**Background**
An Earth-observation company needs pictures by day, by night and through cloud. It wants a small X-band radar satellite with a large dish antenna that opens in orbit, and the stand on which the satellite is built and tested. One set is built a year. The solar wings (20 kg) are supplied and fitted later.

**Goals**
- Antenna aperture 3 m at a wavelength of 31 mm. Eight adjoining ground strips, selected without turning the satellite.
- The radar draws 1.6 kW at 28 V, for 10 minutes at a time.
- The satellite turns at 1 degree/s about any axis, also after one failure in the equipment that turns it.
- The downlink antenna steers 70 degrees each way about two axes.
- On the stand, with the antenna open, the satellite goes from boresight level to upright, turns fully about its boresight, and stays put without power.
- Equipment in the body can be reached without unplugging it.

**Constraints**
- Launcher joint: 36 screws 1/4-28 UNF on a 609.6 mm circle.
- At launch: the folded antenna at most 1.2 m across, because the fairing narrows there. Height above the joint at most 3.0 m. Mass at most 350 kg with wings and 35 kg of propellant.
- Launch loads: 10 g along the axis together with 6 g sideways. First natural frequency above 20 Hz.
- No single fault may release propellant, open the antenna or transmit before separation.
- Hall: 5.5 m clear height, 400 V 16 A supply. Motion only while a key is held, with emergency stops.
- Making the structure, antenna mechanics and stand should cost at most EUR 500,000, bought equipment excluded.

## Design

**Getting three metres into 1.2**

The antenna sets the layout. A rigid 3 m dish can't pass a 1.2 m limit, and a flat array of that size would need electronics over its whole face. I choose an umbrella: a fixed centre dish 788 mm across, and hinged ribs that carry a conductive knit. The focal length is 1,100 mm.

The knit runs straight from rib to rib, so it leaves the paraboloid between them. With 24 places the error at the rim is 1,500 x (1 - cos 7.5°) x sin 34.3° = 7.2 mm, nearly a quarter of a wave. With 48 places it is 1.8 mm. I take 48. Three places go to the struts that carry the feed, which leaves 45 ribs, 42 narrow gores and three wide ones. The wide gores keep the 7.2 mm error. What it costs in gain stays open, and has to be worked out before release.

Carbon ribs would save about 3 of the 7 kg that the 45 tubes weigh, but they need moulds and curing for one set a year. The mass limit allows aluminium, and the cost aim decides for it. Each rib is a 14 x 20 x 0.8 mm 6061-T6 tube, rolled to three arcs and bonded to a milled root.

**Opening 45 ribs together**

Each rib turns 78 degrees about a pin at radius 440 mm. A torsion spring of 1 to 2 N m opens it against its own stop screw, and the dish is trimmed by those screws. Springs alone would put about 1.5 N m x 1.36 rad x 45 = 92 J into the stops at once. So a common ring paces the ribs: a fork on each root straddles a 10 mm bead, 26 mm inside the hinge. The stroke is 2 x 26 x tan 39° = 42 mm, which takes 42 s at 1 mm/s. The front jaw of each fork is short and the bead leaves it at the open end, so the ring can run on until every rib has landed.

At a full 2 N m per spring the ring feels at most 2 / 0.026 x 45 = 3.5 kN. The drive is rated at 5 kN. One geared motor turns a 208-tooth sun gear, and that turns four Tr12 x 2 lead screws in step. The screws lock themselves, so I need no brake.

Folded, the rib tips lie in a toothed acetal cradle at the feed, under a cord drawn to 300 N. Either of two hot knives cuts it.

The ribs and feed struts would twist a plain hub plate. I screw and bond a milled ring of 18 cells to the 8 mm plate, which makes its rim a closed box. The feed struts are 30 x 45 x 3 mm aluminium tube. That wall is heavy, but the 20 Hz limit governs, not strength.

**Eight beams from one focus**

A beam is about 1.2 x 31 / 3,000 rad = 0.7 degrees wide. Each horn needs one broad wall free for its tuning screw. In a single row they would therefore stand at least 24.5 mm apart, the width of a mouth, and leave gaps between the strips. Two staggered rows bring the step across the track to 13 mm. In so deep a dish the beam follows by about 0.8 x 13 / 1,100 rad = 0.54 degrees, so the strips adjoin. The eight horns are milled in one block, and two dowels align it with the deck and the switch network.

**A body that opens**

The body is a hexagon, 900 mm across flats. The bus is 690 mm long and the payload section 405 mm. Laser-cut decks and walls suit one set a year, since they need jigs but no tools. Four honeycomb panels, 690 x 500 mm, carry the wheels and boxes. Panels that lift off would have to be unplugged. These swing 100 degrees on ground hinges, with their cables looped across, and lockable struts hold them. Four cards share one design of milled case.

Each panel has a reaction wheel, tilted 23 degrees, so the four form a skewed pyramid. A brass flywheel has 0.021 kg m² and stores 0.021 x 628 = 13 N m s at 6,000 rpm. For an assumed 250 kg m² with wings, 1 degree/s takes 4.4 N m s. With one wheel lost, the worst axis asks of one of the others 1.68 times the momentum that the body gets, which leaves 13 / 1.68 = 7.7 N m s.

Eight of ten 200 W tubes run at a time. Ten minutes at 1.6 kW takes 267 Wh, out of 2 x 20 Ah x 28 V = 1,120 Wh.

The downlink horn hangs on two bought actuators of 10 N m. With the boresight level, the arm and second actuator ask about 6 N m of the first. A pin puller locks the arm for launch.

Thruster valves, launch locks, deployment motor, the radar's exciter and contactors, and the X-band transmitter hang on a separate flight supply. It needs a plug fitted at the launch site, and two separation switches in series in the base ring. Valves, locks and deployment motor have switches of their own behind that supply, and radar and transmitter still need a command. So does the transmitter of the S-band command radio. It hangs on the flight supply too, since on the main one a single fault could set it transmitting. Only the radio's receiver stays on the main supply.

**Turning the satellite in the hall**

The brief sets the motions, so what is open is the place of the tilt axis. Through the satellite's centre of mass it would need little torque, but the columns would stand among the open panels. I put the axis 480 mm behind the bus and 190 mm below the boresight, and pay in torque. The fuelled satellite asks about 275 kg x 9.81 x 1.2 m = 3.2 kN m, and the parts behind it bring this to an estimated 4.2 kN m. The worm gearmotor is rated at 5.5 kN m and peaks at 8.

The gearmotor hangs on the trunnion, and its 500 mm arm bears on a 40 mm pin with 8,000 / 0.5 = 16 kN. With a 20 mm lever that is 51 MPa at the pin's root. The arm's rubber bush and self-aligning bearings let the welded stand be slightly out of true.

For roll, a slewing ring carries the faceplate. A centre of mass 50 mm off axis asks 275 x 9.81 x 0.05 = 135 N m, against 1,000 N m rated. Both drives have worms and brakes. The stand is S235 plate and box tube, cut and welded, with the bearing seats finished after welding.

**Building and servicing it**

The stand comes first, then the bus on its adapter, the payload section, and the equipped panels. The antenna is built apart: hub, drive, centre dish, ribs, struts, feed, gores. It then goes on by twelve hub struts. The stop screws are set from behind before that, and a bent key reaches most of them afterwards. A wheel comes off whole with its bracket. Feed cables run up the struts, and the stand's cable hangs in a loop beside the near column.

**Check against the brief**

- Aperture 3 m: met at the ribs. Between them the knit's edge curves in to a radius of 1.48 m, and to 1.46 m in the wide gores: missed there by up to 3 %. The knit passes about 4 % of the power, and the wide gores lie up to 7 mm off. Gain is to be worked out before release, then tested. Does the buyer accept this edge? If not, the ribs must be about 50 mm longer, to reach 40 mm further out, and the tip cradle must move with them.
- Eight strips: met by layout; beam overlap to be tested.
- 1.6 kW for 10 minutes: met, at 24 % of the batteries' capacity, and 30 % of one battery if it feeds five tubes. That is the energy only: up to 960 kJ of it turns to heat, and how warm the tubes get must still be calculated.
- 1 degree/s after one failure: met for a lost wheel, at the assumed inertia. There is only one processor card, and without it nothing steers the wheels: missed there. A second one, with a power card of its own, must be able to take over the wheels. The junction box feeds two wheels, one of them through the drive card, and its loss leaves too few: also missed. The arming line of all four wheels runs through it as well. That line, and the drive card's supply and data, must bypass it.
- Downlink steering: met for the movement, 80 degrees each way. But the dish's rim lies 664 mm ahead of the horn's pivot and 705 mm further out, so beyond about 43 degrees forward the horn looks into the knit: missed there. The gimbal, which must move or fold for the fairing too, needs a working place with a clear view.
- Stand motion: met, 0 to 90 degrees and a full turn, held without power. The equipment panels must be shut before tilting, since the columns stand beside the bus when it is upright. A switch at each panel must block both stand motors until all four are shut. The lowest rib tip clears the floor by only about 120 mm, and by 80 mm if the ribs are made longer.
- Access without unplugging: met for the panel equipment. The payload section's walls are screwed on, and its tubes must be unplugged: missed there. The four in line with the equipment panels must swing on ground hinges too, with slack in their cables, and with switches that block the stand motors as those of the panels do; the panels' own hinges bar the other two walls, whose units are then reached through the openings beside them. What the longer coaxial lines lose has to be worked out.
- Launcher joint: met, 36 holes tapped 1/4-28 UNF on a 609.6 mm circle.
- Folded width: met for the antenna's structure, at about 1.03 m. How the knit gathers is to be tested. The downlink arm beside the hub stands out 0.85 m from the axis, the horn on it 0.91 m and the whip antenna 0.92 m, and their room in the fairing is still to be checked. But 1.2 m across leaves them only 0.6 m there: missed. The downlink gimbal must move or fold to stay inside that; how has to be worked out.
- Launch height: met, 2.65 m, or 2.70 m with the longer ribs, since the feed housing stands on the tip cradle.
- Launch mass: estimated 240 + 20 + 35 = 295 kg, to be weighed. Before that, the 240 kg must be summed from the drawn parts and the changes asked for here.
- Launch loads: not shown for the whole satellite. Its stresses at 10 g with 6 g sideways are to be calculated first, then tested.
- First frequency: to be tested, and in doubt. I estimate 21.5 Hz for the folded antenna alone, and the body under it can only lower that. The feed struts must be made deeper, to a size worked out for the whole satellite, and that adds mass.
- Single-fault safety: met by the circuit for propellant, antenna, radar, X-band transmitter and S-band command radio, to be tested.
- Hall: met, with 4.55 m at the highest point of the tilt (4.60 m with the longer ribs), the 400 V 16 A supply, hold-to-run keys and two emergency stops.
- Cost: not costed, which must be done against the EUR 500,000 before release. Aluminium in place of carbon, stock sections, laser-cut plate and the shared card case serve it.

Two trade-offs remain. Aluminium grows with heat: 50 K moves the focus by 23e-6 x 50 x 1,100 = 1.3 mm, and uneven sun will distort the dish further. A rib tip takes about 25 N, so nobody may lean on it.

The model that follows has none of these changes yet. I release it only when they are in; the longer ribs may stay out only if the buyer accepts the edge.

design.py (build123d, millimetres) builds the pieces and their assembly, and ends with product, the parts list, where each made piece names the folder of its shop programs. Its other words: bodies: what moves as one, the first standing still; joins: how the copies of a body hold; joints: a tree, each at 0 in the pose drawn; stops: copies that meet at the end of a range; loops: pins that close a linkage; couples: gears, screws, belts and cables; springs: their two ends; cables: drawn only; order: each copy with the way it comes from, and how far; show: about six seconds of the product at work; along: threaded on before the wire is fixed; slings: cloth or cord fast to two bodies; yearly: how many are made in a year; spec: the ratings, loads, sizes and flows of such a product; drives: what moves each axis; tools: tool points with their payload; unit: two parts of one bought reducer or screw. Part 1 of 6:

FILE: design.py
import math
from collections import namedtuple
from functools import cache
from itertools import groupby

from build123d import *


# Radar satellite on its rollover stand, before its solar wings and outer blankets are fitted. Satellite sizes are along Z, the boresight,
# from the rear face of the bus; azimuth counts from the top strut toward the near side.
AXIS_HEIGHT = 1650

# Stand: base and columns
BEAM_H, BEAM_W, BEAM_WALL, BEAM_X, BEAM_TOP, TRACK = 300, 120, 6, (-1500, 1500), 430, 1480
CROSS_BEAMS = ((-1300, 300), (-700, 340), (1300, 260))  # x and z of their middles
FOOT_X, FOOT_D, FOOT_PAD, CAP_T = 1400, 140, (90, 20), 6
COLUMN_FRONT = [(-590, 2355), (-435, 2355), (-320, 2280), (-320, 1100), (-490, BEAM_TOP)]
COLUMN_BACK = [(-770, BEAM_TOP), (-590, 1240), (-590, 2355)]
COLUMN_T, STRIP_T, STRIP_INSET, COLUMN_PORT_D, COLUMN_PORTS = 10, 6, 8, 30, ((-620, 480), (-400, 1532))
OUTER_T, COLUMN_SEAM = 16, 1560  # the plates that carry the bearings are thicker; the near one ends at a seam
BRACE, BRACE_WALL, BRACE_TOP, BRACE_ANGLE = 80, 5, 1400, 50
CONTROL_BOX_X, CONTROL_BOX_SCREWS, EARTH_SCREW, LUG_T = -1000, [(0, -110), (0, 110)], (0, 170), 1
CONTROL_BOX_SIZE, PENDANT, PENDANT_AT = (110, 190, 160), (220, 70, 50), (-1230, 300)

# Stand: tilt axis
TILT_X, TILT_Z = -480, 1460
TILT_RANGE, BUFFER, BUFFER_Y = (-1, 91), (50, 20, 25), 625  # the cradle meets a rubber buffer one degree past level and past upright
STOP_BLOCK, STOP_BLOCK_Z, REST_X, REST_CAP_T = (40, 80, 85), 2200, -1200, 25
TRUNNION_D, TRUNNION_PILOT, TRUNNION_FLANGE, TRUNNION_SCREW_R, TRUNNION_DOWEL = 75, 85, (140, 20), 56, (16, 40)
TILT_SHAFT_D, TILT_HUB, END_CAP = 70, (32, 212), (90, 10)
TORQUE_ARM, TORQUE_EYE, TORQUE_PIN, TORQUE_FLANGE = (500, 20), (100, 40), (40, 24), (80, 10)  # the tilt drive hangs on its shaft; its arm's eye, and the pin with its spigot and flange
TILT_KEY, TILT_KEYWAY, TILT_KEY_ANGLES = (20, 12, 160), (7.5, 4.9), (0, 180)  # DIN 6885: the depths in the shaft and in the hub
HOUSING_D, HOUSING_FLANGE, HOUSING_SPIGOT, HOUSING_SCREW_R = 130, (180, 13), 42, 77
SHIM_T = 2  # chosen on assembly, to suit the welded width of the stand
TILT_BEARING, SEAT_PRESS = (75, 115, 40), 0.01  # 24015, which aligns itself; bearing rings are a light press, the large ones twice as tight
CRADLE_W, CRADLE_Z, CRADLE_T, CRADLE_SIDE_T, CRADLE_DEPTH, CRADLE_HOLE = 1280, (960, 2290), 12, 20, 180, 650
CRADLE_BEAM = (120, 80, 6)

# Stand: roll axis and adapter
FACEPLATE_D, FACEPLATE_Z, FACEPLATE_T, FACEPLATE_HOLE, RIM = 1340, -340, 15, 660, (6, 45)
FACEPLATE_EDGE_HOLES = (650, 24, 10)  # radius, count and size
SLEW_BORE, SLEW_RACE, SLEW_H, SLEW_STEP, SLEW_BOLT_R = 672, 744, 56, 10, (352.5, 395)
ROLL_MODULE, SLEW_TEETH, ROLL_TEETH, ROLL_AZIMUTH, ROLL_GEAR_W, ROLL_BACKLASH = 6, 138, 18, 160, 40, 0.5
ROLL_SHAFT_D, ROLL_KEY, PINION_CLIP = 35, (10, 8, 32), (33, 41, 1.5, 5.6)
ROLL_PILOT_D, ROLL_FLANGE, ROLL_SCREWS = 124, (140, 210, 14), (80, 180)  # the pinion passes the pilot's hole, so the drive comes off from behind
CRADLE_FACE = FACEPLATE_Z - SLEW_H
ADAPTER_D, ADAPTER_HOLE, ADAPTER_T, ADAPTER_BOLT_R = 1140, 860, 40, 520
ADAPTER_APOTHEM, ADAPTER_WALL, ADAPTER_PLATE_T, ADAPTER_TOP = 460, (65, 12), 20, -200

# Bus
LAUNCH_RING_R, LAUNCH_RING_H, LAUNCH_FLANGE, LAUNCH_WALL = 324, 60, (32, 12), 8
LAUNCH_BOLT_R, LAUNCH_BOLT_COUNT, LAUNCH_THREAD, LAUNCH_SCREW_L = 304.8, 36, 6.35, 22.2  # the 24 inch launcher ring: 36 screws 1/4-28 UNF
SEPARATION, PLUNGER_D, SEPARATION_ANGLES = (12, 26), 5, (150, 330)  # two switches, M12 x 1, between the launch screws
APOTHEM, BUS_L, PAYLOAD_L, WALL_T, DECK_T, BASE_T = 450, 690, 405, 4, 12, 20
PAYLOAD_END = BUS_L + PAYLOAD_L
WINDOW_W, WINDOW_Z = 344, (72, 602)
LONGERON_LEG, LONGERON_T, LONGERON_SCREW_Y, DECK_SCREW_Y = 42, 5, 234, (-180, -60, 60, 180)
LONGERON_CORE, LONGERON_BOLT_R = (21, 16), 502  # the bus longerons are bolted through both decks into a solid core
BUS_SCREW_Z, PAYLOAD_SCREW_Z, CLOSING_Y, CLOSING_Z = (90, 345, 600), (100, 305), 205, range(45, BUS_L, 100)
DECK_RIM, MATING_R, DECK_PORT_R, DECK_PORT_D = 38, 470, 385, 60
TANK_D, TANK_Z, TANK_TAB_R, TANK_SKEW, TANK_LUG_R, TANK_LUG = 440, 380, 240, 22, 400, (48, 20, 46)
THRUSTER_R, THRUSTER_SCREW_Y = 465, 22
SHIELD, SHIELD_T, SHIELD_Y, SHIELD_SCREW_X = (190, 135), 3, 32, 428
BATTERY, BATTERY_Z, BATTERY_SCREWS = (320, 200, 120), 300, (280, 160)
ROD_L, ROD_X, ROD_SCREW_Y, ROD_WALL_Y = 400, 425, 190, -150
REGULATOR, REGULATOR_AT, REGULATOR_SCREWS, WING_SOCKET_D = (220, 90, 50), (300, 152), (190, 66), 28
WING_HOLES = [*[(x, y) for x in (560, 600) for y in (-60, 60)], (110, -150), (110, 150), (490, -60), (490, 60)]  # a wing's root hinge and its four hold-downs
HOIST_Y = (-20, 20)  # lifting brackets are screwed into the edge of the top deck
SKIN_BOX, SKIN_BOX_SCREWS, SKIN_PLUGS = (80, 120, 56), [(0, -68), (0, 68)], [(y, 40) for y in (-45, -15, 15, 45)]
BLANKET_HOLES = [(90, -120), (160, -120), (235, -120), (325, 45), (310, 125)]
STRUT_TUBE, STRUT_END_SIZES = (16, 1), (40, 12, 6)  # a pressed end: the length of its flat, its eye from the tip, and its screw
TANK_TUBE, TANK_END_SIZES, TANK_EYE_Z = (20, 2), (50, 18, 10), 32

# Equipment panels and their ground hinges
PANEL_W, SKIN_T, CORE_T, COVER_T, PANEL_OPEN = 500, 0.5, 19, 1, 100
PANEL_T = CORE_T + 2 * SKIN_T
PANEL_SIDES = {60: -1, 120: 1, 240: -1, 300: 1}  # azimuth: the side of its hinge
PANEL_PIN, STAY_PIN, STAY_ANCHOR = (485, 280), (552, 207), (635, 300)
RAIL, RAIL_WALL, RAIL_Y, RAIL_SCREW_Z, CROSSBAR_Z = 25, 2, 235, (100, 590), (240, 450)
RAIL_SCREW_CLEAR = 5.8  # ISO 273 coarse for M5, in the skins and covers
ARM_T, ARM_OVERHANG, YOKE_T, YOKE_GAP, YOKE_W, YOKE_SCREW_Z, YOKE_SCREW_Y = 12, 4, 6, 0.5, 400, 650, range(-160, 161, 80)
SHOULDER_D, SHOULDER_THREAD, YOKE_STOP_L, STAY_D, STAY_ROD_D, STAY_BARREL = 8, 11, 35, 19, 8, (40, 300)

# Reaction wheel
WHEEL_D, WHEEL_H, WHEEL_TILT, WHEEL_FACE = 280, 78, 23, (208, 115)
WHEEL_COVER_T, WHEEL_COVER_H, WHEEL_BOSS_D, WHEEL_SCREW_SPAN = 1.2, 26, 80, (34, 56)
WHEEL_BEARING, WHEEL_BEARING_Z, WHEEL_NUT_PITCH = (10, 26, 8), (22, 52), 1  # 7000 C, angular contact, back to back, with vacuum grease
WHEEL_SEAT_PLAY = 0.02  # no ring is pressed: the inner ones are a push fit and clamped by the nut, and the outer ones slide in and are bonded under the preload
SLEEVE_D, SLEEVE_FLANGE, WHEEL_FLOOR_Z, WHEEL_SPACER_D, WHEEL_SPACER_BORE = 34, (38, 3), 43, 14, 10.1
STATOR, STATOR_Z, ROTOR_D = (29, 48, 13), 7, 28
WHEEL_BOARD, WHEEL_BOARD_Z, WHEEL_BOARD_SCREW_R = (50, 140), 47, 65
WHEEL_PORT, WHEEL_PORT_D, WINDING_PORT, WINDING_PORT_D, WINDING_PADS = (52, 0), 20, (-22, 0), 4, (-40, 0)
FLYWHEEL_D, FLYWHEEL_RIM, FLYWHEEL_Z, FLYWHEEL_WEB, FLYWHEEL_HUB, TRIM_HOLES = 264, (10, 12.5), 64, 2.5, (9, 6), 12
BRACKET_T, BRACKET_W, BRACKET_SCREWS = 5, 100, [(x, y) for x in (122, 312) for y in (-32, 32)]

# Electronics units and sensors
UNIT, UNIT_FLANGE, UNIT_WALL, UNIT_SCREWS, UNIT_Z = (190, 160, 40), (16, 5), 3, (206, 120), 485
LID_T, LID_SCREWS, CARD, CARD_SCREWS, CARD_Z, BOARD_T = 2, (176, 146), (160, 152), (148, 88), 9, 1.6
PORT_D, UNIT_PORT_Z, PORT_CORNER = 17, 16, 3.2
UNIT_PORTS, PORT_H = ((-60, 1, 30), (-22, 1, 30), (20, 1, 38), (60, 1, 30), (0, -1, 18)), 19  # place, side and width of the windows that the plugs pass
MINI_FIT, MICRO_FIT, PEG_D = (4.2, 13.9, 7.3, 0), (3, 9, 4.3, 2.15), 3  # Molex sockets: pitch, first row from the card's edge, pegs from that row and from its ends
PANEL_UNITS = {"Radio": (485, 100, (186, 0)), "Gyro": (515, -25, (156, 0)), "Magnetometer": (560, -132, (70, 0)), "Junction box": (400, -125, (84, 0))}
TUBE_UNIT, TUBE_Y, TUBE_SCREWS = (290, 86, 70), 85, 260
FITTING_Z, FITTING_SCREWS, COMBINER_SCREWS = 240, (80, 56), (140, 140)
RED_COVER, RED_COVER_HOLE_D, RED_COVER_HOLES = (365, 390), 14, [(-120, -110), (-120, 110), (-30, 0), (100, -95), (145, 10)]

# Downlink gimbal
GIMBAL_AT, GIMBAL_T, GIMBAL_BEND_R, GIMBAL_REACH, GIMBAL_OFFSET, GIMBAL_SIDE, GIMBAL_RANGE = (575, -100, 1010), 8, 18, 220, 75, 32, 80
ACTUATOR, ACTUATOR_SCREW_R, OUTPUT_D, OUTPUT_L, OUTPUT_SCREW_R = (100, 125), 42, 50, 12, 17
GIMBAL_W, GIMBAL_SCREW_Y, GIMBAL_FOOT_Z, GIMBAL_FOOT_L = 132, (-52, -22, 22, 52), 722, 32  # the bracket spans the wall from deck to deck
GUSSET_T, GUSSET_REACH, GUSSET_WAIST, GUSSET_RIM = 6, 110, (60, 880), 26
LOCK_R, LOCK_DROP, LOCK_LIP, LOCK_GAP, LOCK_LUG, LUG_SCREWS = 160, 28, (60, 44), 4, (36, 14, 50), [(-10, 0), (10, 0)]  # the launch lock of the arm
LOCK_PIN_D, LOCK_STROKE, LOCK_BODY, LOCK_SCREWS = 6, 12, (24, 50), [(0, -18), (0, 18)]
WHIP_AT, WHIP_SCREWS = (-18, -76), [(-11, 0), (11, 0)]

# Hub truss
TRUSS_X, TRUSS_SKEW, TRUSS_Z, NODE_EYE, CORNER_EYE = 476, 10, (1112, 1222), 18, 20
NODE_BACK, NODE_W, NODE_TOP, NODE_SCREW = 463, 64, 1236, (471, 8)
NODE_LAND, NODE_BOLT_Z, NODE_BOLT_L, NODE_BLOCK_Z = 16, (1174, 1198), 70, 17  # two bolts draw each node post, with a strut's foot or a block, against the hub ring
CORNER_BACK, CORNER_W, CORNER_H, CORNER_SCREW = 455, 72, 32, (468, 14)

# Reflector
FOCAL, VERTEX_Z, RIM_R = 1100, 1250, 1500
CENTRE_R, CENTRE_T, CENTRE_FLAT_R, CENTRE_SCREW_R = 394, 1.5, 36, 14
DISH_POST_R, DISH_POST_D, DISH_POST_ANGLES = 310, 12, range(0, 360, 60)
PLACES, STRUTS = 48, 3
PITCH = 360 / PLACES
RIB_PLACES = [k for k in range(PLACES) if k % (PLACES // STRUTS)]
STRUT_ANGLES = [k * 360 / STRUTS for k in range(STRUTS)]
RIB_W, RIB_D, RIB_WALL, RIB_CORNER = 14, 20, 0.8, 1
RIB_START_R, RIB_STRAIGHT, RIB_KNOTS, RIB_LINK = 456, 45, (820, 1150, 1470), 30
LACING_D, LACING_START, LACING_PITCH, LACING_COUNT = 2, 90, 95, 12
BOND = 0.1
MESH_T, MESH_LAP, MESH_START_R, SCALLOP = 0.5, 3, 402, 14
MESH_STOCK = "tricot knit of gold-plated molybdenum wire 0.03, 20 openings an inch"
TIP_PLUG, TIP_COLLAR, TIP_NOSE, TIP_NOSE_D = 14, 3, 22, 10

# Rib hinge; u runs outward and w forward from the pin
HINGE_R, HINGE_Z, FOLD = 440, 1250, 78
PIN_D, PIN_PLAY, PIN_PRESS, ARBOR_D, ARBOR_L, ARBOR_HEAD = 6, 0.03, 0.04, 15, 28.5, (22, 1.5)
ROOT_W, ROOT_SPIGOT, ROOT_FINGER_U = RIB_W - 2 * (RIB_WALL + BOND), 30, -18
LEVER, FORK_L, FORK_PRONG, FORK_PLAY, BEAD_D = 26, (38, 30.4), 5, (0.1, 0.3), 10  # lengths and play of the rear and the front jaw
STOP_U, STOP_W, STOP_BAR, STOP_L = 16, -4, (11, -24, -13), 20
CLEVIS_W, CLEVIS_GAP, CLEVIS_U, CLEVIS_TOP, CLEVIS_BASE, CLEVIS_SCREW_U = 20, ROOT_W + 0.3, (-9, 21), 9, 12, (-2, 8)
TENON, GROOVE = (11.97, 1), (12, 1.2)  # each clevis is clocked by a groove of the hub
SPRING_WIRE, SPRING_R, SPRING_COILS, SPRING_PITCH, SPRING_Y = 2.5, 10, 9, 2.6, 13
SPRING_ROOT_W, SPRING_CLEVIS_W, SPRING_BEND_R, SPRING_FREE, SPRING_HOLE = 26, -38, 5, 75, 2.8

# Hub and deployment drive
HUB_Z, HUB_T, HUB_R, HUB_RIM_R, HUB_LUG_R = 1140, 8, 464, 386, 486
HUB_FACE = HUB_Z + HUB_T
HUB_STRIP, HUB_BAR, HUB_BAR_X, HUB_BAR_SCREW_Y = (122, 180), (10, 40, 720), 170, (-330, -220, -65, 65, 220, 330)
HUB_RING_R, HUB_RING_H, HUB_RING_WALL, HUB_RING_FLAT = (388, 428), 60, (4, 3), 427  # a box that the hub plate closes: its side and front walls, and the seats of the nodes
HUB_CELLS, BULKHEAD_T, CELL_CORNER, HUB_RING_SCREW_R, VENT_D = 18, 18, 10.5, (398, 416), 3
HUB_PORT, HUB_PORT_D = (445, 29), 24  # the cables of each strut pass the rim beside its foot
RING_T, RING_CONE_R, RING_FLAT_Z = 4, (235, 392), 1237  # the sheet's edge lies ahead of the bead's middle, clear of the rear jaws
OVERRUN = 3  # the ring's travel from where the ribs lie on their stops to the collars of the lead screws
STROKE = 2 * LEVER * math.tan(math.radians(FOLD / 2))
BEAD_R, BEAD_Z = HINGE_R - LEVER, HINGE_Z + STROKE / 2
MODULE, SUN_TEETH, PLANET_TEETH, PINION_TEETH, GEAR_W, BACKLASH = 1.5, 208, 64, 20, 8, 0.1
GEAR_Z, GEAR_HUB_L, SUN_BORE, SUN_WINDOW = HUB_FACE + 3, 11, 54, (92, 38)
SCREW_R, MOTOR_R = MODULE * (SUN_TEETH + PLANET_TEETH) / 2, MODULE * (SUN_TEETH + PINION_TEETH) / 2
SCREW_ANGLES, MOTOR_ANGLE, MOTOR_SCREW_R, MOTOR_SHAFT = (45, 135, 225, 315), 67.5, 13, (6, 21)
MOTOR_PLATE, MOTOR_PLATE_SCREWS, MOTOR_PORT_D = (66, 44, 4), [(-26, 0), (26, 0)], 36  # the pinion passes the port, so the motor comes off from behind
BEARING_CAP, CAP_SCREWS, CAP_BORE, LEAD_SEAT_L = (38, 56, 12), [(0, -21), (0, 21)], 25, 5
SENSOR_L, SENSOR_PITCH, SENSOR_GAPS, SENSOR_LEAD = 60, 1, (1, 3), 4.5  # each sensor trips 2 mm past open or 1.5 mm past stowed; ring and hub give by 1.2 under the springs
LEAD_D, LEAD, LEAD_COLLAR, LEAD_STUD, NUT_BODY, NUT_FLANGE, NUT_SCREW_R = 12, 2, (18, 5), 9, (22, 30), (42, 5), 16  # Tr12 x 2
LEAD_BEARING, SUN_BEARING, POST_CLIP, POST_SPACER = (10, 30, 14), (45, 58, 7), (42.5, 51, 1.75, 6.7), (45.1, 49, 2)  # 3200 and 6809
RETAINER_D, RETAINER_T, RETAINER_SCREW_R = 80, 2, 35
POST_D, POST_BORE, BUSH_D, BUSH_L, BUSH_FLANGE, BUSH_SCREW_R, BUSH_PLAY = 40, 18, 46, 30, 66, 28, 0.06

# Feed
STRUT_W, STRUT_D, STRUT_WALL, STRUT_START, STRUT_HEADING, STRUT_KNOT, STRUT_STRAIGHT = 30, 45, 3, (399, 1330), 94, (148, 2335), 45
FOOT_R, FOOT_SCREW_R, SPIGOT_L, FOOT_KNEE = (HUB_RING_FLAT, NODE_BACK), (436, 454), 44, (1282, 1302)
STRUT_TIE_AT, STRUT_TIE_OUT = (0.25, 0.6), 13  # screws that anchor the ties of the feed lines
FEED_Z, FEED_DECK_D, FEED_DECK_T, HEAD_SCREW_R = 2398, 296, 12, (114, 131)
# The horns stand in two staggered rows, broad walls outward. Each lies 13 further across the track than the last, which moves the beam by three quarters of its width
HORNS, HORN_PITCH, HORN_MOUTH, HORN_STEP = 8, 13, (24.5, 11.5), 10
HORN_BLOCK, HORN_SCREWS = (88, 124), (76, 112)
WAVEGUIDE = (22.86, 10.16)  # WR-90
WAVEGUIDE_CORNER = 4.2  # round corners
HORN_DOWEL, HORN_DOWELS = (4, 26), [(-38, -20), (38, 20)]
NETWORK_FLANGE_T, NETWORK_DOWEL_PLAY, NETWORK_SLOT_L = 6, 0.02, 5  # the switch network's flange takes the first dowel in a hole and the second in a slot
TUNING_Z, TUNING_L, TUNING_IN, TUNING_WELL = 24, 16, 2, (5, 18)  # each screw lies in a well, and reaches so far into its guide
CRADLE_RING, NOTCH_W, NOTCH_FLARE, CRADLE_GROOVE = (248, 350, 25), 11, 22, (6, 3.5)
RELEASE, RELEASE_R, RELEASE_SCREWS, RELEASE_EYE = (30, 20, 14), 168, [(-9, 0), (0, 0)], (6, -3)
RELEASE_ANGLES, CORD_D = (120, 240), 2  # the launch band's release units stand in two of the empty places
HOUSING_APOTHEM, HOUSING_H, HOUSING_T, FEED_PLATE_T, FEED_POST_R, FEED_WINDOW_D = 195, 97, 1.5, 2, 137, 50
LID_WINDOW_D, LID_WINDOWS = 100, [(120, 0), (0, -120)]
FEED_RISERS = ((388, 45), (388, 10), (388, 10))  # where the cables of each strut leave the payload body
FEED_ANTENNAS = {"Dome antenna": (120, 90), "Navigation antenna": (125, 172)}  # radius and azimuth


def sin(a):
    return math.sin(math.radians(a))


def cos(a):
    return math.cos(math.radians(a))


def tan(a):
    return math.tan(math.radians(a))


def polar(r, a):
    return (r * cos(a), r * sin(a))


def circle_of(r, count, start=0):
    return [polar(r, start + k * 360 / count) for k in range(count)]


def corners(x, y):
    return [(i * x / 2, j * y / 2) for i in (-1, 1) for j in (-1, 1)]


def flat(point):
    return (point.X, point.Y)


BELOW, ABOVE = (Align.CENTER, Align.CENTER, Align.MAX), (Align.CENTER, Align.CENTER, Align.MIN)
FLIP = Rot(180, 0, 0)


def turned(profile):
    """A half section (r, z) revolved about Z."""
    with BuildPart() as part:
        with BuildSketch(Plane.XZ):
            Polygon(*profile, align=None)
        revolve(axis=Axis.Z)
    return part.part


def slope(r):
    return math.degrees(math.atan(r / (2 * FOCAL)))


def behind(r, depth):
    """The point that lies depth behind the paraboloid, along its normal at r."""
    return (r + depth * sin(slope(r)), VERTEX_Z + r * r / (4 * FOCAL) - depth * cos(slope(r)))


def bearing_of(a, b):
    return math.degrees(math.atan2(b[1] - a[1], b[0] - a[0]))


def beside(points, distance):
    """A polyline moved sideways, to its left."""
    ways = [bearing_of(a, b) for a, b in zip(points, points[1:])]
    bends = [(a, (b - a + 180) % 360 - 180) for a, b in zip([ways[0], *ways], [*ways, ways[-1]])]
    return [flat(Vector(p) + Vector(polar(distance / cos(turn / 2), way + turn / 2 + 90))) for p, (way, turn) in zip(points, bends)]


def cornered(points, radius):
    """A polyline with rounded corners as a path: its start, first heading and moves (straight, angle, radius)."""
    ways = [bearing_of(a, b) for a, b in zip(points, points[1:])]
    turns = [0, *((b - a + 180) % 360 - 180 for a, b in zip(ways, ways[1:])), 0]
    cut = [radius * abs(tan(turn / 2)) for turn in turns]
    return points[0], ways[0], [(math.dist(points[k], points[k + 1]) - cut[k] - cut[k + 1], turns[k + 1], radius) for k in range(len(ways))]


def rolled(start, heading, knots, straights):
    """A plane path through the knots, straights and arcs by turns: its moves (straight, angle, radius), its end and its last heading."""
    at, moves = Vector(start), []
    for knot, straight in zip(knots, straights):
        at += Vector(polar(straight, heading))
        chord = Vector(knot) - at
        half = math.degrees(math.atan2(chord.Y, chord.X)) - heading
        moves.append((straight, 2 * half, chord.length / (2 * abs(sin(half)))))
        at, heading = Vector(knot), heading + 2 * half
    return [*moves, (straights[-1], 0, 0)], at + Vector(polar(straights[-1], heading)), heading


def path_of(start, heading, moves):
    with BuildLine() as path:
        at = Vector(start)
        for straight, angle, radius in moves:
            Line(at, at := at + Vector(polar(straight, heading)))
            if angle:
                chord = 2 * radius * abs(sin(angle / 2))
                RadiusArc(at, at := at + Vector(polar(chord, heading + angle / 2)), -math.copysign(radius, angle))
            heading += angle
    return Plane.XZ * path.wire()


def across(at, heading):
    """The plane across a path that runs in XZ; its x lies in that plane, to the left of the path."""
    return Plane((at[0], 0, at[1]), (-sin(heading), 0, cos(heading)), (cos(heading), 0, sin(heading)))


def bent_sheet(path, thickness, width):
    """A strip, centred on XZ, whose middle follows the path."""
    with BuildPart() as strip:
        with BuildSketch(across(*path[:2])):
            Rectangle(thickness, width)
        sweep(path=path_of(*path))
    return strip.part


def box_section(width, height, wall, corner):
    with BuildSketch() as section:
        RectangleRounded(width, height, corner)
        if corner > wall + 0.3:
            RectangleRounded(width - 2 * wall, height - 2 * wall, corner - wall, mode=Mode.SUBTRACT)
        else:
            Rectangle(width - 2 * wall, height - 2 * wall, mode=Mode.SUBTRACT)
    return section.sketch


Bore = namedtuple("Bore", "at along d depth kind")
UP, DOWN = (0, 0, 1), (0, 0, -1)


def bores(points, z, along, d, depth, kind="drill"):
    """Holes along Z; kind is drill, well (wider, over another hole), tap or fine (d is the thread), ream or sink (d is the countersunk screw)."""
    return [Bore((x, y, z), along, d, depth, kind) for x, y in points]


def drill(holes):
    """Cuts the holes from the part that is being built."""
    for (d, depth, kind), same in groupby(holes, key=lambda hole: hole[2:]):
        r, head = (CLEAR[d] / 2, 1.12 * d + 0.1) if kind == "sink" else (d / 2, d / 2)
        cutter = turned([(0, 0), (head, 0), *([(r, head - r)] if kind == "sink" else []), (r, depth), (0, depth)])
        with Locations(*[Plane(hole.at, z_dir=hole.along) for hole in same]):
            add(cutter, mode=Mode.SUBTRACT)


def toothed(teeth, module, backlash):
    """The outline of an involute spur gear, with a tooth on +X."""
    pitch_r = module * teeth / 2
    base_r, tip_r, root_r = pitch_r * cos(20), pitch_r + module, pitch_r - 1.25 * module
    involute = lambda r: math.degrees(math.tan(a := math.acos(min(base_r / r, 1))) - a)
    half = lambda r: math.degrees((math.pi * module / 2 - backlash) / (2 * pitch_r)) + involute(pitch_r) - involute(r)
    steps = (-0.6, -0.3, 0, 0.3, 0.65) if teeth < 30 else (0,) if teeth < 100 else ()
    root = ((0, 0.38), (0.05, 0.23), (0.2, 0.1), (0.45, 0.01)) if teeth < 30 else ((0, 0),)
    flank = [*[(r := root_r + up * module, half(r) + math.degrees(wider * module / r)) for up, wider in root], *[(r, half(r)) for r in (*(pitch_r + step * module for step in steps), tip_r)]]
    return [polar(r, k * 360 / teeth + side * a) for k in range(teeth) for side in (-1, 1) for r, a in flank[::-side]]


# Standard parts
HEADS = {3: (5.5, 2.5), 4: (7, 3), 5: (8.5, 4), 6: (10, 5), 6.35: (9.5, 4.8), 8: (13, 6), 10: (16, 8), 12: (18, 10), 16: (24, 14)}
PITCHES = {3: 0.5, 4: 0.7, 5: 0.8, 6: 1, 6.35: 0.907, 8: 1.25, 10: 1.5, 12: 1.75, 16: 2}
CLEAR = {3: 3.4, 4: 4.5, 5: 5.5, 6: 6.6, 6.35: 7.1, 8: 9, 10: 11, 12: 13.5, 16: 17.5}
FLATS = {4: 7, 5: 8, 6: 10, 8: 13, 10: 16, 12: 18, 16: 24}


@cache
def make_screw(standard, d, length):
    """ISO 4762 cap screw, ISO 7380 button head, ISO 10642 countersunk screw or ISO 4026 set screw."""
    head_d, key = HEADS[d]
    head = {"ISO4762": [(d / 2, 0), (head_d / 2, 0), (head_d / 2, d)], "ISO7380": [(d / 2, 0), (0.95 * d, 0), (0.95 * d, 0.15 * d), (0.45 * d, 0.55 * d)],
            "ISO10642": [(d / 2, -0.62 * d), (1.12 * d, 0)], "ISO4026": [(d / 2, 0)]}[standard]
    with BuildPart() as screw:
        with BuildSketch(Plane.XZ):
            Polygon((0, -length), (d / 2, -length), *head, (0, head[-1][1]), align=None)
        revolve(axis=Axis.Z)
        with BuildSketch(Plane.XY.offset(head[-1][1])):
            RegularPolygon((key if standard == "ISO4762" else 0.55 * d) / 2, 6, major_radius=False)
        extrude(amount=-0.4 * d, mode=Mode.SUBTRACT)
    return screw.part


@cache
def make_nut(d, height):
    with BuildPart() as nut:
        with BuildSketch():
            RegularPolygon(FLATS[d] / 2, 6, major_radius=False)
            Circle(d / 2, mode=Mode.SUBTRACT)
        extrude(amount=height)
    return nut.part


@cache
def make_ring(inner_d, outer_d, height):
    """A bearing ring, washer or spacer."""
    return turned([(inner_d / 2, 0), (outer_d / 2, 0), (outer_d / 2, height), (inner_d / 2, height)])


@cache
def make_race(size, outer):
    """One ring of a ball bearing (bore, outside, width)."""
    bore, outside, width = size
    split = bore + 0.32 * (outside - bore)
    r, edge, ball = (split + 0.1 * outer) / 2, (outside if outer else bore) / 2, 0.1 * (outside - bore)
    return turned([(edge, 0), (r, 0), (r, width / 2 - ball), (r + ball, width / 2), (r, width / 2 + ball), (r, width), (edge, width)])


@cache
def make_grommet(hole_d, sheet):
    """A rubber grommet in a sheet that lies on z = 0."""
    r, lip, high = hole_d / 2, 1, 2
    return turned([(r - 2, -high), (r, -high), (r + lip, 0), (r, 0), (r, sheet), (r + lip, sheet), (r, sheet + high), (r - 2, sheet + high)])


def make_circlip(groove_d, outer_d, thickness, lug):
    """DIN 471, as it lies in its groove."""
    with BuildPart() as clip:
        add(make_ring(groove_d, outer_d, thickness))
        with Locations((groove_d / 2, 0, 0)):
            Box(lug, 15, thickness, align=(Align.MIN, Align.CENTER, Align.MIN))
        with Locations((groove_d / 2 + lug / 2, 0)), GridLocations(0, 9.5, 1, 2):
            Hole(1.25)
        Box(outer_d, 4, thickness, align=(Align.MIN, Align.CENTER, Align.MIN), mode=Mode.SUBTRACT)
    return clip.part


@cache
def make_dowel(d, length):
    """ISO 2338."""
    r, end = d / 2, 0.1 * d
    return turned([(0, 0), (r - end, 0), (r, end), (r, length - end), (r - end, length), (0, length)])


@cache
def make_shoulder_screw(length):
    """ISO 7379, 8 x length, M6."""
    with BuildPart() as screw:
        Cylinder(3, SHOULDER_THREAD, align=BELOW)
        Cylinder(SHOULDER_D / 2 - 0.02, length, align=ABOVE)
        with Locations((0, 0, length)):
            Cylinder(6.5, 5.5, align=ABOVE)
        with BuildSketch(Plane.XY.offset(length + 5.5)):
            RegularPolygon(2, 6, major_radius=False)
        extrude(amount=-3, mode=Mode.SUBTRACT)
    return screw.part


@cache
def make_key(size):
    """DIN 6885 A parallel key (width, height, length), along Z."""
    with BuildPart() as key:
        with BuildSketch(Plane.YZ):
            SlotOverall(size[2], size[0], rotation=90)
        extrude(amount=size[1] / 2, both=True)
    return key.part


# Stand
BEAM_L, BEAM_CORNER = BEAM_X[1] - BEAM_X[0], 2 * BEAM_WALL
BEAM_HOLES = [*[Bore((0, -BEAM_H / 2, BEAM_L / 2 + side * FOOT_X), (0, 1, 0), 20, BEAM_WALL, "drill") for side in (-1, 1)],
              *[Bore((x, BEAM_H / 2, CONTROL_BOX_X - BEAM_X[0] - y), (0, -1, 0), 6, BEAM_WALL, "tap") for x, y in (*CONTROL_BOX_SCREWS, EARTH_SCREW)]]
PAD_Z, PAD_HOLES = BEAM_TOP - BEAM_H - FOOT_PAD[1], bores([(0, 0)], 0, UP, 16, FOOT_PAD[1], "tap")
FOOT_STUD = (PAD_Z + 50, PAD_Z - 25)


def make_base_beam():
    with BuildPart() as beam:
        extrude(box_section(BEAM_W, BEAM_H, BEAM_WALL, BEAM_CORNER), amount=BEAM_L)
        drill(BEAM_HOLES)
    return beam.part


def make_cross_beam():
    with BuildPart() as beam:
        extrude(box_section(BEAM_H, BEAM_W, BEAM_WALL, BEAM_CORNER), amount=TRACK - BEAM_W)
    return beam.part


def make_beam_cap():
    with BuildPart() as cap:
        with BuildSketch():
            RectangleRounded(BEAM_W - BEAM_WALL, BEAM_H - BEAM_WALL, BEAM_CORNER - BEAM_WALL / 2)
            Circle(4, mode=Mode.SUBTRACT)
        extrude(amount=CAP_T)
    return cap.part


def make_foot_pad():
    with BuildPart() as pad:
        with BuildSketch():
            RectangleRounded(FOOT_PAD[0], FOOT_PAD[0], 10)
        extrude(amount=FOOT_PAD[1])
        drill(PAD_HOLES)
    return pad.part


def make_levelling_foot():
    top, neck = FOOT_STUD
    return turned([(0, 0), (FOOT_D / 2, 0), (FOOT_D / 2, 14), (22, 40), (22, neck), (8, neck), (8, top), (0, top)])


from_tilt = lambda points: [(x - TILT_X, z - TILT_Z) for x, z in points]
HOUSING_SCREWS = circle_of(HOUSING_SCREW_R, 4, 45)
OUTER_PLATE_HOLES = bores(HOUSING_SCREWS, 0, UP, 10, OUTER_T, "tap")
DRIVE_PLATE_HOLES = OUTER_PLATE_HOLES + bores([(0, -TORQUE_ARM[0])], 0, UP, TORQUE_PIN[1], OUTER_T, "ream")
STRIP_W, HOUSING_SEAT_D = BEAM_W - 2 * COLUMN_T, HOUSING_D + 0.05


def column_side(thickness, bore, ports=(), holes=(), keep=None):
    with BuildPart() as plate:
        with BuildSketch():
            Polygon(*from_tilt(COLUMN_FRONT + COLUMN_BACK[:-1])[::-1], align=None)
            Circle(bore / 2, mode=Mode.SUBTRACT)
            for port in from_tilt(ports):
                with Locations(port):
                    Circle(COLUMN_PORT_D / 2, mode=Mode.SUBTRACT)
        extrude(amount=thickness)
        drill(holes)
        if keep:
            split(bisect_by=Plane((0, COLUMN_SEAM - TILT_Z, 0), z_dir=(0, 1, 0)), keep=keep)
    return plate.part


def make_column_plate():
    """The inner side of both columns; the trunnion passes it freely."""
    return column_side(COLUMN_T, HOUSING_D, COLUMN_PORTS[:1])


def make_outer_plate():
    """The outer side of the near column, up to its seam. Its seat is bored after welding, in line with that of the far column."""
    return column_side(OUTER_T, HOUSING_SEAT_D, COLUMN_PORTS[1:], OUTER_PLATE_HOLES, Keep.BOTTOM)


def make_column_head():
    return column_side(COLUMN_T, HOUSING_D, keep=Keep.TOP)


def make_drive_plate():
    """The outer side of the far column, which carries the pin for the torque arm of the tilt drive."""
    return column_side(OUTER_T, HOUSING_SEAT_D, holes=DRIVE_PLATE_HOLES)


def column_strip(edge, short):
    """The path of a closing strip that lies inside the edge of the column plates, and stops short at its ends."""
    start, heading, moves = cornered(beside(from_tilt(edge), -STRIP_INSET - STRIP_T / 2), 2.5 * STRIP_T)
    moves[0], moves[-1] = (moves[0][0] - short[0], *moves[0][1:]), (moves[-1][0] - short[1], 0, 0)
    return flat(Vector(start) + Vector(polar(short[0], heading))), heading, moves


FRONT_STRIP, BACK_STRIP = column_strip(COLUMN_FRONT, (STRIP_INSET, 1)), column_strip(COLUMN_BACK, (4, STRIP_INSET + STRIP_T))
BRACE_L = (BRACE_TOP - BEAM_TOP) / sin(BRACE_ANGLE)


def make_column_front():
    return bent_sheet(FRONT_STRIP, STRIP_T, STRIP_W)


def make_column_back():
    return bent_sheet(BACK_STRIP, STRIP_T, STRIP_W)


def make_brace():
    with BuildPart() as brace:
        extrude(Pos(0, 0, -BRACE) * box_section(BRACE, BRACE, BRACE_WALL, 2 * BRACE_WALL), amount=BRACE_L + 2 * BRACE)
        split(bisect_by=Plane((0, 0, 0), z_dir=(-cos(BRACE_ANGLE), 0, sin(BRACE_ANGLE))))
        split(bisect_by=Plane((0, 0, BRACE_L), z_dir=(-sin(BRACE_ANGLE), 0, -cos(BRACE_ANGLE))))
    return brace.part


ROLL_DRIVE_AT = polar(ROLL_MODULE * (SLEW_TEETH + ROLL_TEETH) / 2, ROLL_AZIMUTH)
ROLL_BOLTS = corners(*ROLL_SCREWS)
SLEW_BOLTS = [circle_of(r, 12) for r in SLEW_BOLT_R]
CRADLE_H, CRADLE_MIDDLE = CRADLE_Z[1] - CRADLE_Z[0], sum(CRADLE_Z) / 2 - AXIS_HEIGHT
CRADLE_HOLES = bores([(ROLL_DRIVE_AT[0] + x, ROLL_DRIVE_AT[1] + y) for x, y in ROLL_BOLTS], 0, UP, 10, CRADLE_T, "tap")
TRUNNION_SCREWS, TRUNNION_DOWELS = circle_of(TRUNNION_SCREW_R, 8, 22.5), circle_of(TRUNNION_SCREW_R, 4)  # the dowels carry the tilt torque
CRADLE_SIDE_HOLES = bores(TRUNNION_SCREWS, 0, UP, 12, CRADLE_SIDE_T, "tap") + bores(TRUNNION_DOWELS, 0, UP, TRUNNION_DOWEL[0], CRADLE_SIDE_T, "ream")


def make_cradle_plate():
    with BuildPart() as plate:
        with BuildSketch():
            with Locations((CRADLE_MIDDLE, 0)):
                RectangleRounded(CRADLE_H, CRADLE_W + 20, 12)
            Circle(CRADLE_HOLE / 2, mode=Mode.SUBTRACT)
            with Locations(ROLL_DRIVE_AT):
                Circle(ROLL_PILOT_D / 2 + 0.15, mode=Mode.SUBTRACT)
            with Locations(*SLEW_BOLTS[0]):
                Circle(CLEAR[12] / 2, mode=Mode.SUBTRACT)
        extrude(amount=CRADLE_T)
        drill(CRADLE_HOLES)
    return plate.part


def make_cradle_side():
    with BuildPart() as side:
        with BuildSketch():
            with Locations((CRADLE_FACE - CRADLE_T - CRADLE_DEPTH / 2 - TILT_X, CRADLE_MIDDLE + AXIS_HEIGHT - TILT_Z)):
                Rectangle(CRADLE_DEPTH, CRADLE_H - 20)
            Circle(TRUNNION_PILOT / 2 + 0.2, mode=Mode.SUBTRACT)
        extrude(amount=CRADLE_SIDE_T)
        drill(CRADLE_SIDE_HOLES)
    return side.part


def make_cradle_beam():
    with BuildPart() as beam:
        extrude(box_section(*CRADLE_BEAM, 2 * CRADLE_BEAM[2]), amount=CRADLE_W - 2 * CRADLE_SIDE_T)
    return beam.part


TRUNNION_Y, COLUMN_Y = CRADLE_W / 2 - CRADLE_SIDE_T, (TRACK + BEAM_W) / 2
OUTER_Y = COLUMN_Y - COLUMN_T + OUTER_T
HOUSING_Y = OUTER_Y + SHIM_T
TRUNNION_SHOULDER = HOUSING_Y - HOUSING_SPIGOT - TRUNNION_Y
TRUNNION_L = HOUSING_Y + HOUSING_FLANGE[1] - 1 - TRUNNION_Y
TILT_SHOULDER, TILT_SHAFT_L, TILT_KEY_Z = (OUTER_Y - TRUNNION_Y + z for z in (TILT_HUB[0], TILT_HUB[1] - 3, sum(TILT_HUB) / 2))
TILT_SHAFT_HOLES = bores([(0, 0)], TILT_SHAFT_L, DOWN, 12, 30, "tap")
TILT_KEYS = [Rot(0, 0, a) * Pos(TILT_SHAFT_D / 2 - TILT_KEYWAY[0] + TILT_KEY[1] / 2, 0, TILT_KEY_Z) for a in TILT_KEY_ANGLES]
TRUNNION_HOLES = [*bores(TRUNNION_SCREWS, -TRUNNION_FLANGE[1], UP, CLEAR[12], TRUNNION_FLANGE[1]), *bores(TRUNNION_DOWELS, -TRUNNION_FLANGE[1], UP, TRUNNION_DOWEL[0], TRUNNION_FLANGE[1], "ream")]


def trunnion_profile(driven):
    (d, t), pilot, seat, shaft = TRUNNION_FLANGE, TRUNNION_PILOT / 2, TRUNNION_D / 2 + SEAT_PRESS, TILT_SHAFT_D / 2 - 0.01
    driven_end = [(seat - 0.1, TRUNNION_L), (seat - 0.1, TILT_SHOULDER - 0.5), (seat - 0.6, TILT_SHOULDER), (shaft, TILT_SHOULDER), (shaft, TILT_SHAFT_L - 1), (shaft - 1, TILT_SHAFT_L), (0, TILT_SHAFT_L)]
    end = driven_end if driven else [(seat - 1, TRUNNION_L), (0, TRUNNION_L)]
    return [(0, -t), (d / 2 - 1, -t), (d / 2, 1 - t), (d / 2, 0), (pilot, 0), (pilot, TRUNNION_SHOULDER - 1), (pilot - 1, TRUNNION_SHOULDER),
            (seat, TRUNNION_SHOULDER), (seat, TRUNNION_L - 1), *end]


def make_trunnion():
    with BuildPart() as trunnion:
        add(turned(trunnion_profile(False)))
        drill(TRUNNION_HOLES)
    return trunnion.part


def make_drive_trunnion():
    with BuildPart() as trunnion:
        add(turned(trunnion_profile(True)))
        drill(TRUNNION_HOLES + TILT_SHAFT_HOLES)
        with Locations(*TILT_KEYS):
            add(make_key(TILT_KEY), mode=Mode.SUBTRACT)
    return trunnion.part


HOUSING_SEAT_R, HOUSING_SHOULDER_R = TILT_BEARING[1] / 2 - SEAT_PRESS, TILT_BEARING[1] / 2 - 4.5
HOUSING_PROFILE = [(TRUNNION_D / 2 + 1, HOUSING_FLANGE[1]), (TRUNNION_D / 2 + 1, 2), (HOUSING_SHOULDER_R, 2), (HOUSING_SHOULDER_R, TILT_BEARING[2] - HOUSING_SPIGOT),
                   (HOUSING_SEAT_R, TILT_BEARING[2] - HOUSING_SPIGOT), (HOUSING_SEAT_R, 1 - HOUSING_SPIGOT), (HOUSING_SEAT_R + 1, -HOUSING_SPIGOT), (HOUSING_D / 2 - 1, -HOUSING_SPIGOT), (HOUSING_D / 2, 1 - HOUSING_SPIGOT),
                   (HOUSING_D / 2, 0), (HOUSING_FLANGE[0] / 2, 0), (HOUSING_FLANGE[0] / 2, HOUSING_FLANGE[1] - 2), (HOUSING_FLANGE[0] / 2 - 2, HOUSING_FLANGE[1])]
HOUSING_HOLES = bores(HOUSING_SCREWS, HOUSING_FLANGE[1], DOWN, CLEAR[10], HOUSING_FLANGE[1])


def make_bearing_housing():
    with BuildPart() as housing:
        add(turned(HOUSING_PROFILE))
        drill(HOUSING_HOLES)
    return housing.part


def make_housing_shim():
    with BuildPart() as shim:
        add(make_ring(HOUSING_D + 1, HOUSING_FLANGE[0], SHIM_T))
        drill(bores(HOUSING_SCREWS, 0, UP, CLEAR[10], SHIM_T))
    return shim.part


TORQUE_PIN_END = TORQUE_FLANGE[1] + TORQUE_EYE[1] - 1
TORQUE_PIN_PROFILE = [(0, 2 - OUTER_T), (TORQUE_PIN[1] / 2 - 1, 2 - OUTER_T), (TORQUE_PIN[1] / 2 - 0.03, 3 - OUTER_T), (TORQUE_PIN[1] / 2 - 0.03, 0), (TORQUE_FLANGE[0] / 2, 0), (TORQUE_FLANGE[0] / 2, TORQUE_FLANGE[1]),
                      (TORQUE_PIN[0] / 2 - 0.02, TORQUE_FLANGE[1]), (TORQUE_PIN[0] / 2 - 0.02, TORQUE_PIN_END - 1), (TORQUE_PIN[0] / 2 - 1, TORQUE_PIN_END), (0, TORQUE_PIN_END)]
TORQUE_PIN_HOLES = bores([(0, 0)], TORQUE_PIN_END, DOWN, 12, 30, "tap")


def make_torque_pin():
    """Its spigot lies in the far column, and its flange is welded there. It takes 16 kN at the drive's peak torque."""
    with BuildPart() as pin:
        add(turned(TORQUE_PIN_PROFILE))
        drill(TORQUE_PIN_HOLES)
    return pin.part


def make_end_cap():
    """One holds the hollow shaft of the tilt drive against the trunnion's shoulder, and one the eye of its torque arm."""
    return make_ring(CLEAR[12], *END_CAP)


def make_tilt_gearmotor():
    """It touches the column only at the eye of its torque arm, whose bonded rubber bush lets it follow the shaft."""
    (reach, thickness), lift = TORQUE_ARM, TORQUE_FLANGE[1]
    with BuildPart() as case:
        with BuildSketch(Plane.XY.offset(lift)):
            Polygon((-110, 0), (110, 0), (45, reach), (-45, reach), align=None)
        extrude(amount=thickness)
        with Locations((0, 0, lift)):
            Cylinder(115, TILT_HUB[1] - 2 - lift, align=ABOVE)
        with Locations((0, reach, lift)):
            Cylinder(TORQUE_EYE[0] / 2, TORQUE_EYE[1], align=ABOVE)
            Cylinder(TORQUE_PIN[0] / 2, TORQUE_EYE[1], align=ABOVE, mode=Mode.SUBTRACT)
        with Locations((0, 140, 150)):
            Box(90, 70, 90)  # cam limit switches
        with Locations(Plane.XZ.offset(-110) * Pos(-150, 110)):
            Cylinder(65, 260, align=ABOVE)
            with Locations((0, 0, 260)):
                Cylinder(85, 300, align=ABOVE)
        Cylinder(HOUSING_FLANGE[0] / 2 + 5, 30, align=ABOVE, mode=Mode.SUBTRACT)
        Cylinder(50.05, TILT_HUB[1], align=ABOVE, mode=Mode.SUBTRACT)
        with Locations((0, 0, 90)):
            Cylinder(57.55, 20.2, mode=Mode.SUBTRACT)
    return case.part


def make_tilt_output():
    r, (start, end) = TILT_SHAFT_D / 2, TILT_HUB
    with BuildPart() as sleeve:
        add(turned([(r, start), (50, start), (50, 80), (57.5, 80), (57.5, 100), (50, 100), (50, end), (r, end)]))
        Box(2 * (r + TILT_KEYWAY[1]), TILT_KEY[0], end, align=ABOVE, mode=Mode.SUBTRACT)
    return sleeve.part

# A buffer's edge meets the cradle at each end of the range: the plate's face above the axis, and the back edge of the far side
STOP_BUFFER_X = TILT_X + (CRADLE_FACE - TILT_X - (STOP_BLOCK_Z + BUFFER[0] / 2 - TILT_Z) * sin(TILT_RANGE[0])) / cos(TILT_RANGE[0])
REST_BUFFER_Z = TILT_Z + (CRADLE_FACE - CRADLE_T - CRADLE_DEPTH - TILT_X - (REST_X - BUFFER[0] / 2 - TILT_X) * cos(TILT_RANGE[1])) / sin(TILT_RANGE[1])
REST_FOOT_Z = CROSS_BEAMS[0][1] + BEAM_W / 2
REST_POST_L = REST_BUFFER_Z - BUFFER[1] - REST_CAP_T - REST_FOOT_Z
STOP_BLOCK_HOLES = [Bore((-STOP_BLOCK[0] / 2, 0, COLUMN_Y - BEAM_W - BUFFER_Y), (1, 0, 0), 10, STOP_BLOCK[0], "tap")]
REST_CAP_HOLES = bores([(0, 0)], 0, UP, 10, REST_CAP_T, "tap")


def make_stop_block():
    with BuildPart() as block:
        Box(*STOP_BLOCK, align=ABOVE)
        drill(STOP_BLOCK_HOLES)
    return block.part


def make_rest_post():
    with BuildPart() as post:
        extrude(box_section(BRACE, BRACE, BRACE_WALL, 2 * BRACE_WALL), amount=REST_POST_L)
    return post.part


def make_rest_cap():
    with BuildPart() as cap:
        Box(BRACE, BRACE, REST_CAP_T, align=ABOVE)
        drill(REST_CAP_HOLES)
    return cap.part


def make_tilt_buffer():
    d, height, stud_l = BUFFER
    return turned([(0, -stud_l), (5, -stud_l), (5, 0), (d / 2, 0), (d / 2, height), (0, height)])


SLEW_FIXED_HOLES = bores(SLEW_BOLTS[0], 0, UP, 12, 30, "tap")
SLEW_GEAR_HOLES = bores(SLEW_BOLTS[1], SLEW_H, DOWN, 12, 30, "tap")


def make_slewing_ring():
    """Its two seats are wider than the mill's table. So each ring is centred by feelers in the mesh, and bedded flat in epoxy grout before its screws are drawn up"""
    race, middle = SLEW_RACE / 2, SLEW_H / 2
    with BuildPart() as ring:
        add(turned([(SLEW_BORE / 2, 0), (race, 0), (race, middle - 6), (race + 6, middle), (race, middle + 6), (race, SLEW_H - SLEW_STEP), (SLEW_BORE / 2, SLEW_H - SLEW_STEP)]))
        drill(SLEW_FIXED_HOLES)
    return ring.part


def make_slewing_gear():
    race, middle = SLEW_RACE / 2 + 0.3, SLEW_H / 2
    with BuildPart() as ring:
        with BuildSketch(Plane.XY.offset(SLEW_STEP)):
            Polygon(*toothed(SLEW_TEETH, ROLL_MODULE, ROLL_BACKLASH), align=None, rotation=ROLL_AZIMUTH)
        extrude(amount=SLEW_H - SLEW_STEP)
        add(turned([(0, 0), (race, 0), (race, middle - 6), (race + 6, middle), (race, middle + 6), (race, SLEW_H), (0, SLEW_H)]), mode=Mode.SUBTRACT)
        drill(SLEW_GEAR_HOLES)
    return ring.part


ROLL_GEAR_Z = CRADLE_T + SLEW_STEP


def make_roll_gearmotor():
    with BuildPart() as case:
        with BuildSketch():
            RectangleRounded(*ROLL_FLANGE[:2], 25)
        extrude(amount=-ROLL_FLANGE[2])
        Cylinder(ROLL_PILOT_D / 2, 8, align=ABOVE)
        Cylinder(58, 110, align=BELOW)
        with Locations((-20, 0, -180)):
            Box(200, 150, 140)
        with Locations(Plane.YZ.offset(-120) * Pos(0, -185)):
            Cylinder(60, 160, align=BELOW)
            with Locations((0, 0, -160)):
                Cylinder(95, 250, align=BELOW)
                with Locations((110, 0, -140)):
                    Box(50, 100, 100)
        with Locations((0, 0, 8)):
            Cylinder(ROLL_SHAFT_D / 2 + 0.05, 200, align=BELOW, mode=Mode.SUBTRACT)
        with Locations((0, 0, -170)):
            Cylinder(45.05, 20.2, mode=Mode.SUBTRACT)
        drill(bores(ROLL_BOLTS, 0, DOWN, CLEAR[10], ROLL_FLANGE[2]))
    return case.part


def make_roll_output():
    r, end = ROLL_SHAFT_D / 2, ROLL_GEAR_Z + ROLL_GEAR_W
    with BuildPart() as shaft:
        add(turned([(0, -190), (r, -190), (r, -180), (45, -180), (45, -160), (r, -160), (r, 12), (r + 5, 12), (r + 5, ROLL_GEAR_Z), (r, ROLL_GEAR_Z),
                    (r, end), (PINION_CLIP[0] / 2, end), (PINION_CLIP[0] / 2, end + 1.6), (r, end + 1.6), (r, end + 4.5), (0, end + 4.5)]))
        with Locations((r - 1, 0, ROLL_GEAR_Z + ROLL_GEAR_W / 2)):
            add(make_key(ROLL_KEY), mode=Mode.SUBTRACT)
    return shaft.part


ROLL_KEYWAY = ROLL_SHAFT_D / 2 + 3.3


def make_roll_pinion():
    with BuildPart() as pinion:
        with BuildSketch():
            Polygon(*toothed(ROLL_TEETH, ROLL_MODULE, ROLL_BACKLASH), align=None)
            Circle(ROLL_SHAFT_D / 2, mode=Mode.SUBTRACT)
            Rectangle(ROLL_KEYWAY, ROLL_KEY[0], align=(Align.MIN, Align.CENTER), mode=Mode.SUBTRACT)
        extrude(amount=ROLL_GEAR_W)
    return pinion.part


ADAPTER_BOLTS, LAUNCH_BOLTS = circle_of(ADAPTER_BOLT_R, 6), circle_of(LAUNCH_BOLT_R, LAUNCH_BOLT_COUNT, 5)
FACEPLATE_HOLES = [*bores(ADAPTER_BOLTS, FACEPLATE_T, DOWN, 12, FACEPLATE_T, "tap"), *bores(SLEW_BOLTS[1], FACEPLATE_T, DOWN, CLEAR[12], FACEPLATE_T),
                   *bores(circle_of(*FACEPLATE_EDGE_HOLES[:2]), FACEPLATE_T, DOWN, FACEPLATE_EDGE_HOLES[2], FACEPLATE_T)]
ADAPTER_HOLES = bores(ADAPTER_BOLTS, ADAPTER_T, DOWN, CLEAR[12], ADAPTER_T)
ADAPTER_WALL_L = 2 * (ADAPTER_APOTHEM - ADAPTER_WALL[1] / 2) * tan(30)
ADAPTER_WALL_HOLES = [Bore((ADAPTER_WALL[1] / 2, 0, 0), (-1, 0, 0), 24, ADAPTER_WALL[1], "drill")]
DRUM_H = -ADAPTER_TOP - LAUNCH_RING_H
FLANGE_W, FLANGE_T = LAUNCH_FLANGE
DRUM_SECTION = [(0, 0), (0, DRUM_H), (-FLANGE_W, DRUM_H), (-FLANGE_W, DRUM_H - FLANGE_T), (-LAUNCH_WALL, DRUM_H - FLANGE_T), (-LAUNCH_WALL, 0)]
DRUM_HOLES = bores(LAUNCH_BOLTS, DRUM_H, DOWN, CLEAR[LAUNCH_THREAD], FLANGE_T)
MUSHROOM = [(0, 0), (12, 0), (12, 16), (20, 16), (20, 24), (12, 30), (0, 30)]


def make_faceplate():
    with BuildPart() as plate:
        add(make_ring(FACEPLATE_HOLE, FACEPLATE_D, FACEPLATE_T))
        drill(FACEPLATE_HOLES)
    return plate.part


def make_faceplate_rim():
    return make_ring(FACEPLATE_D - 2 * RIM[0], FACEPLATE_D, RIM[1])


def make_adapter_ring():
    with BuildPart() as ring:
        add(make_ring(ADAPTER_HOLE, ADAPTER_D, ADAPTER_T))
        drill(ADAPTER_HOLES)
    return ring.part
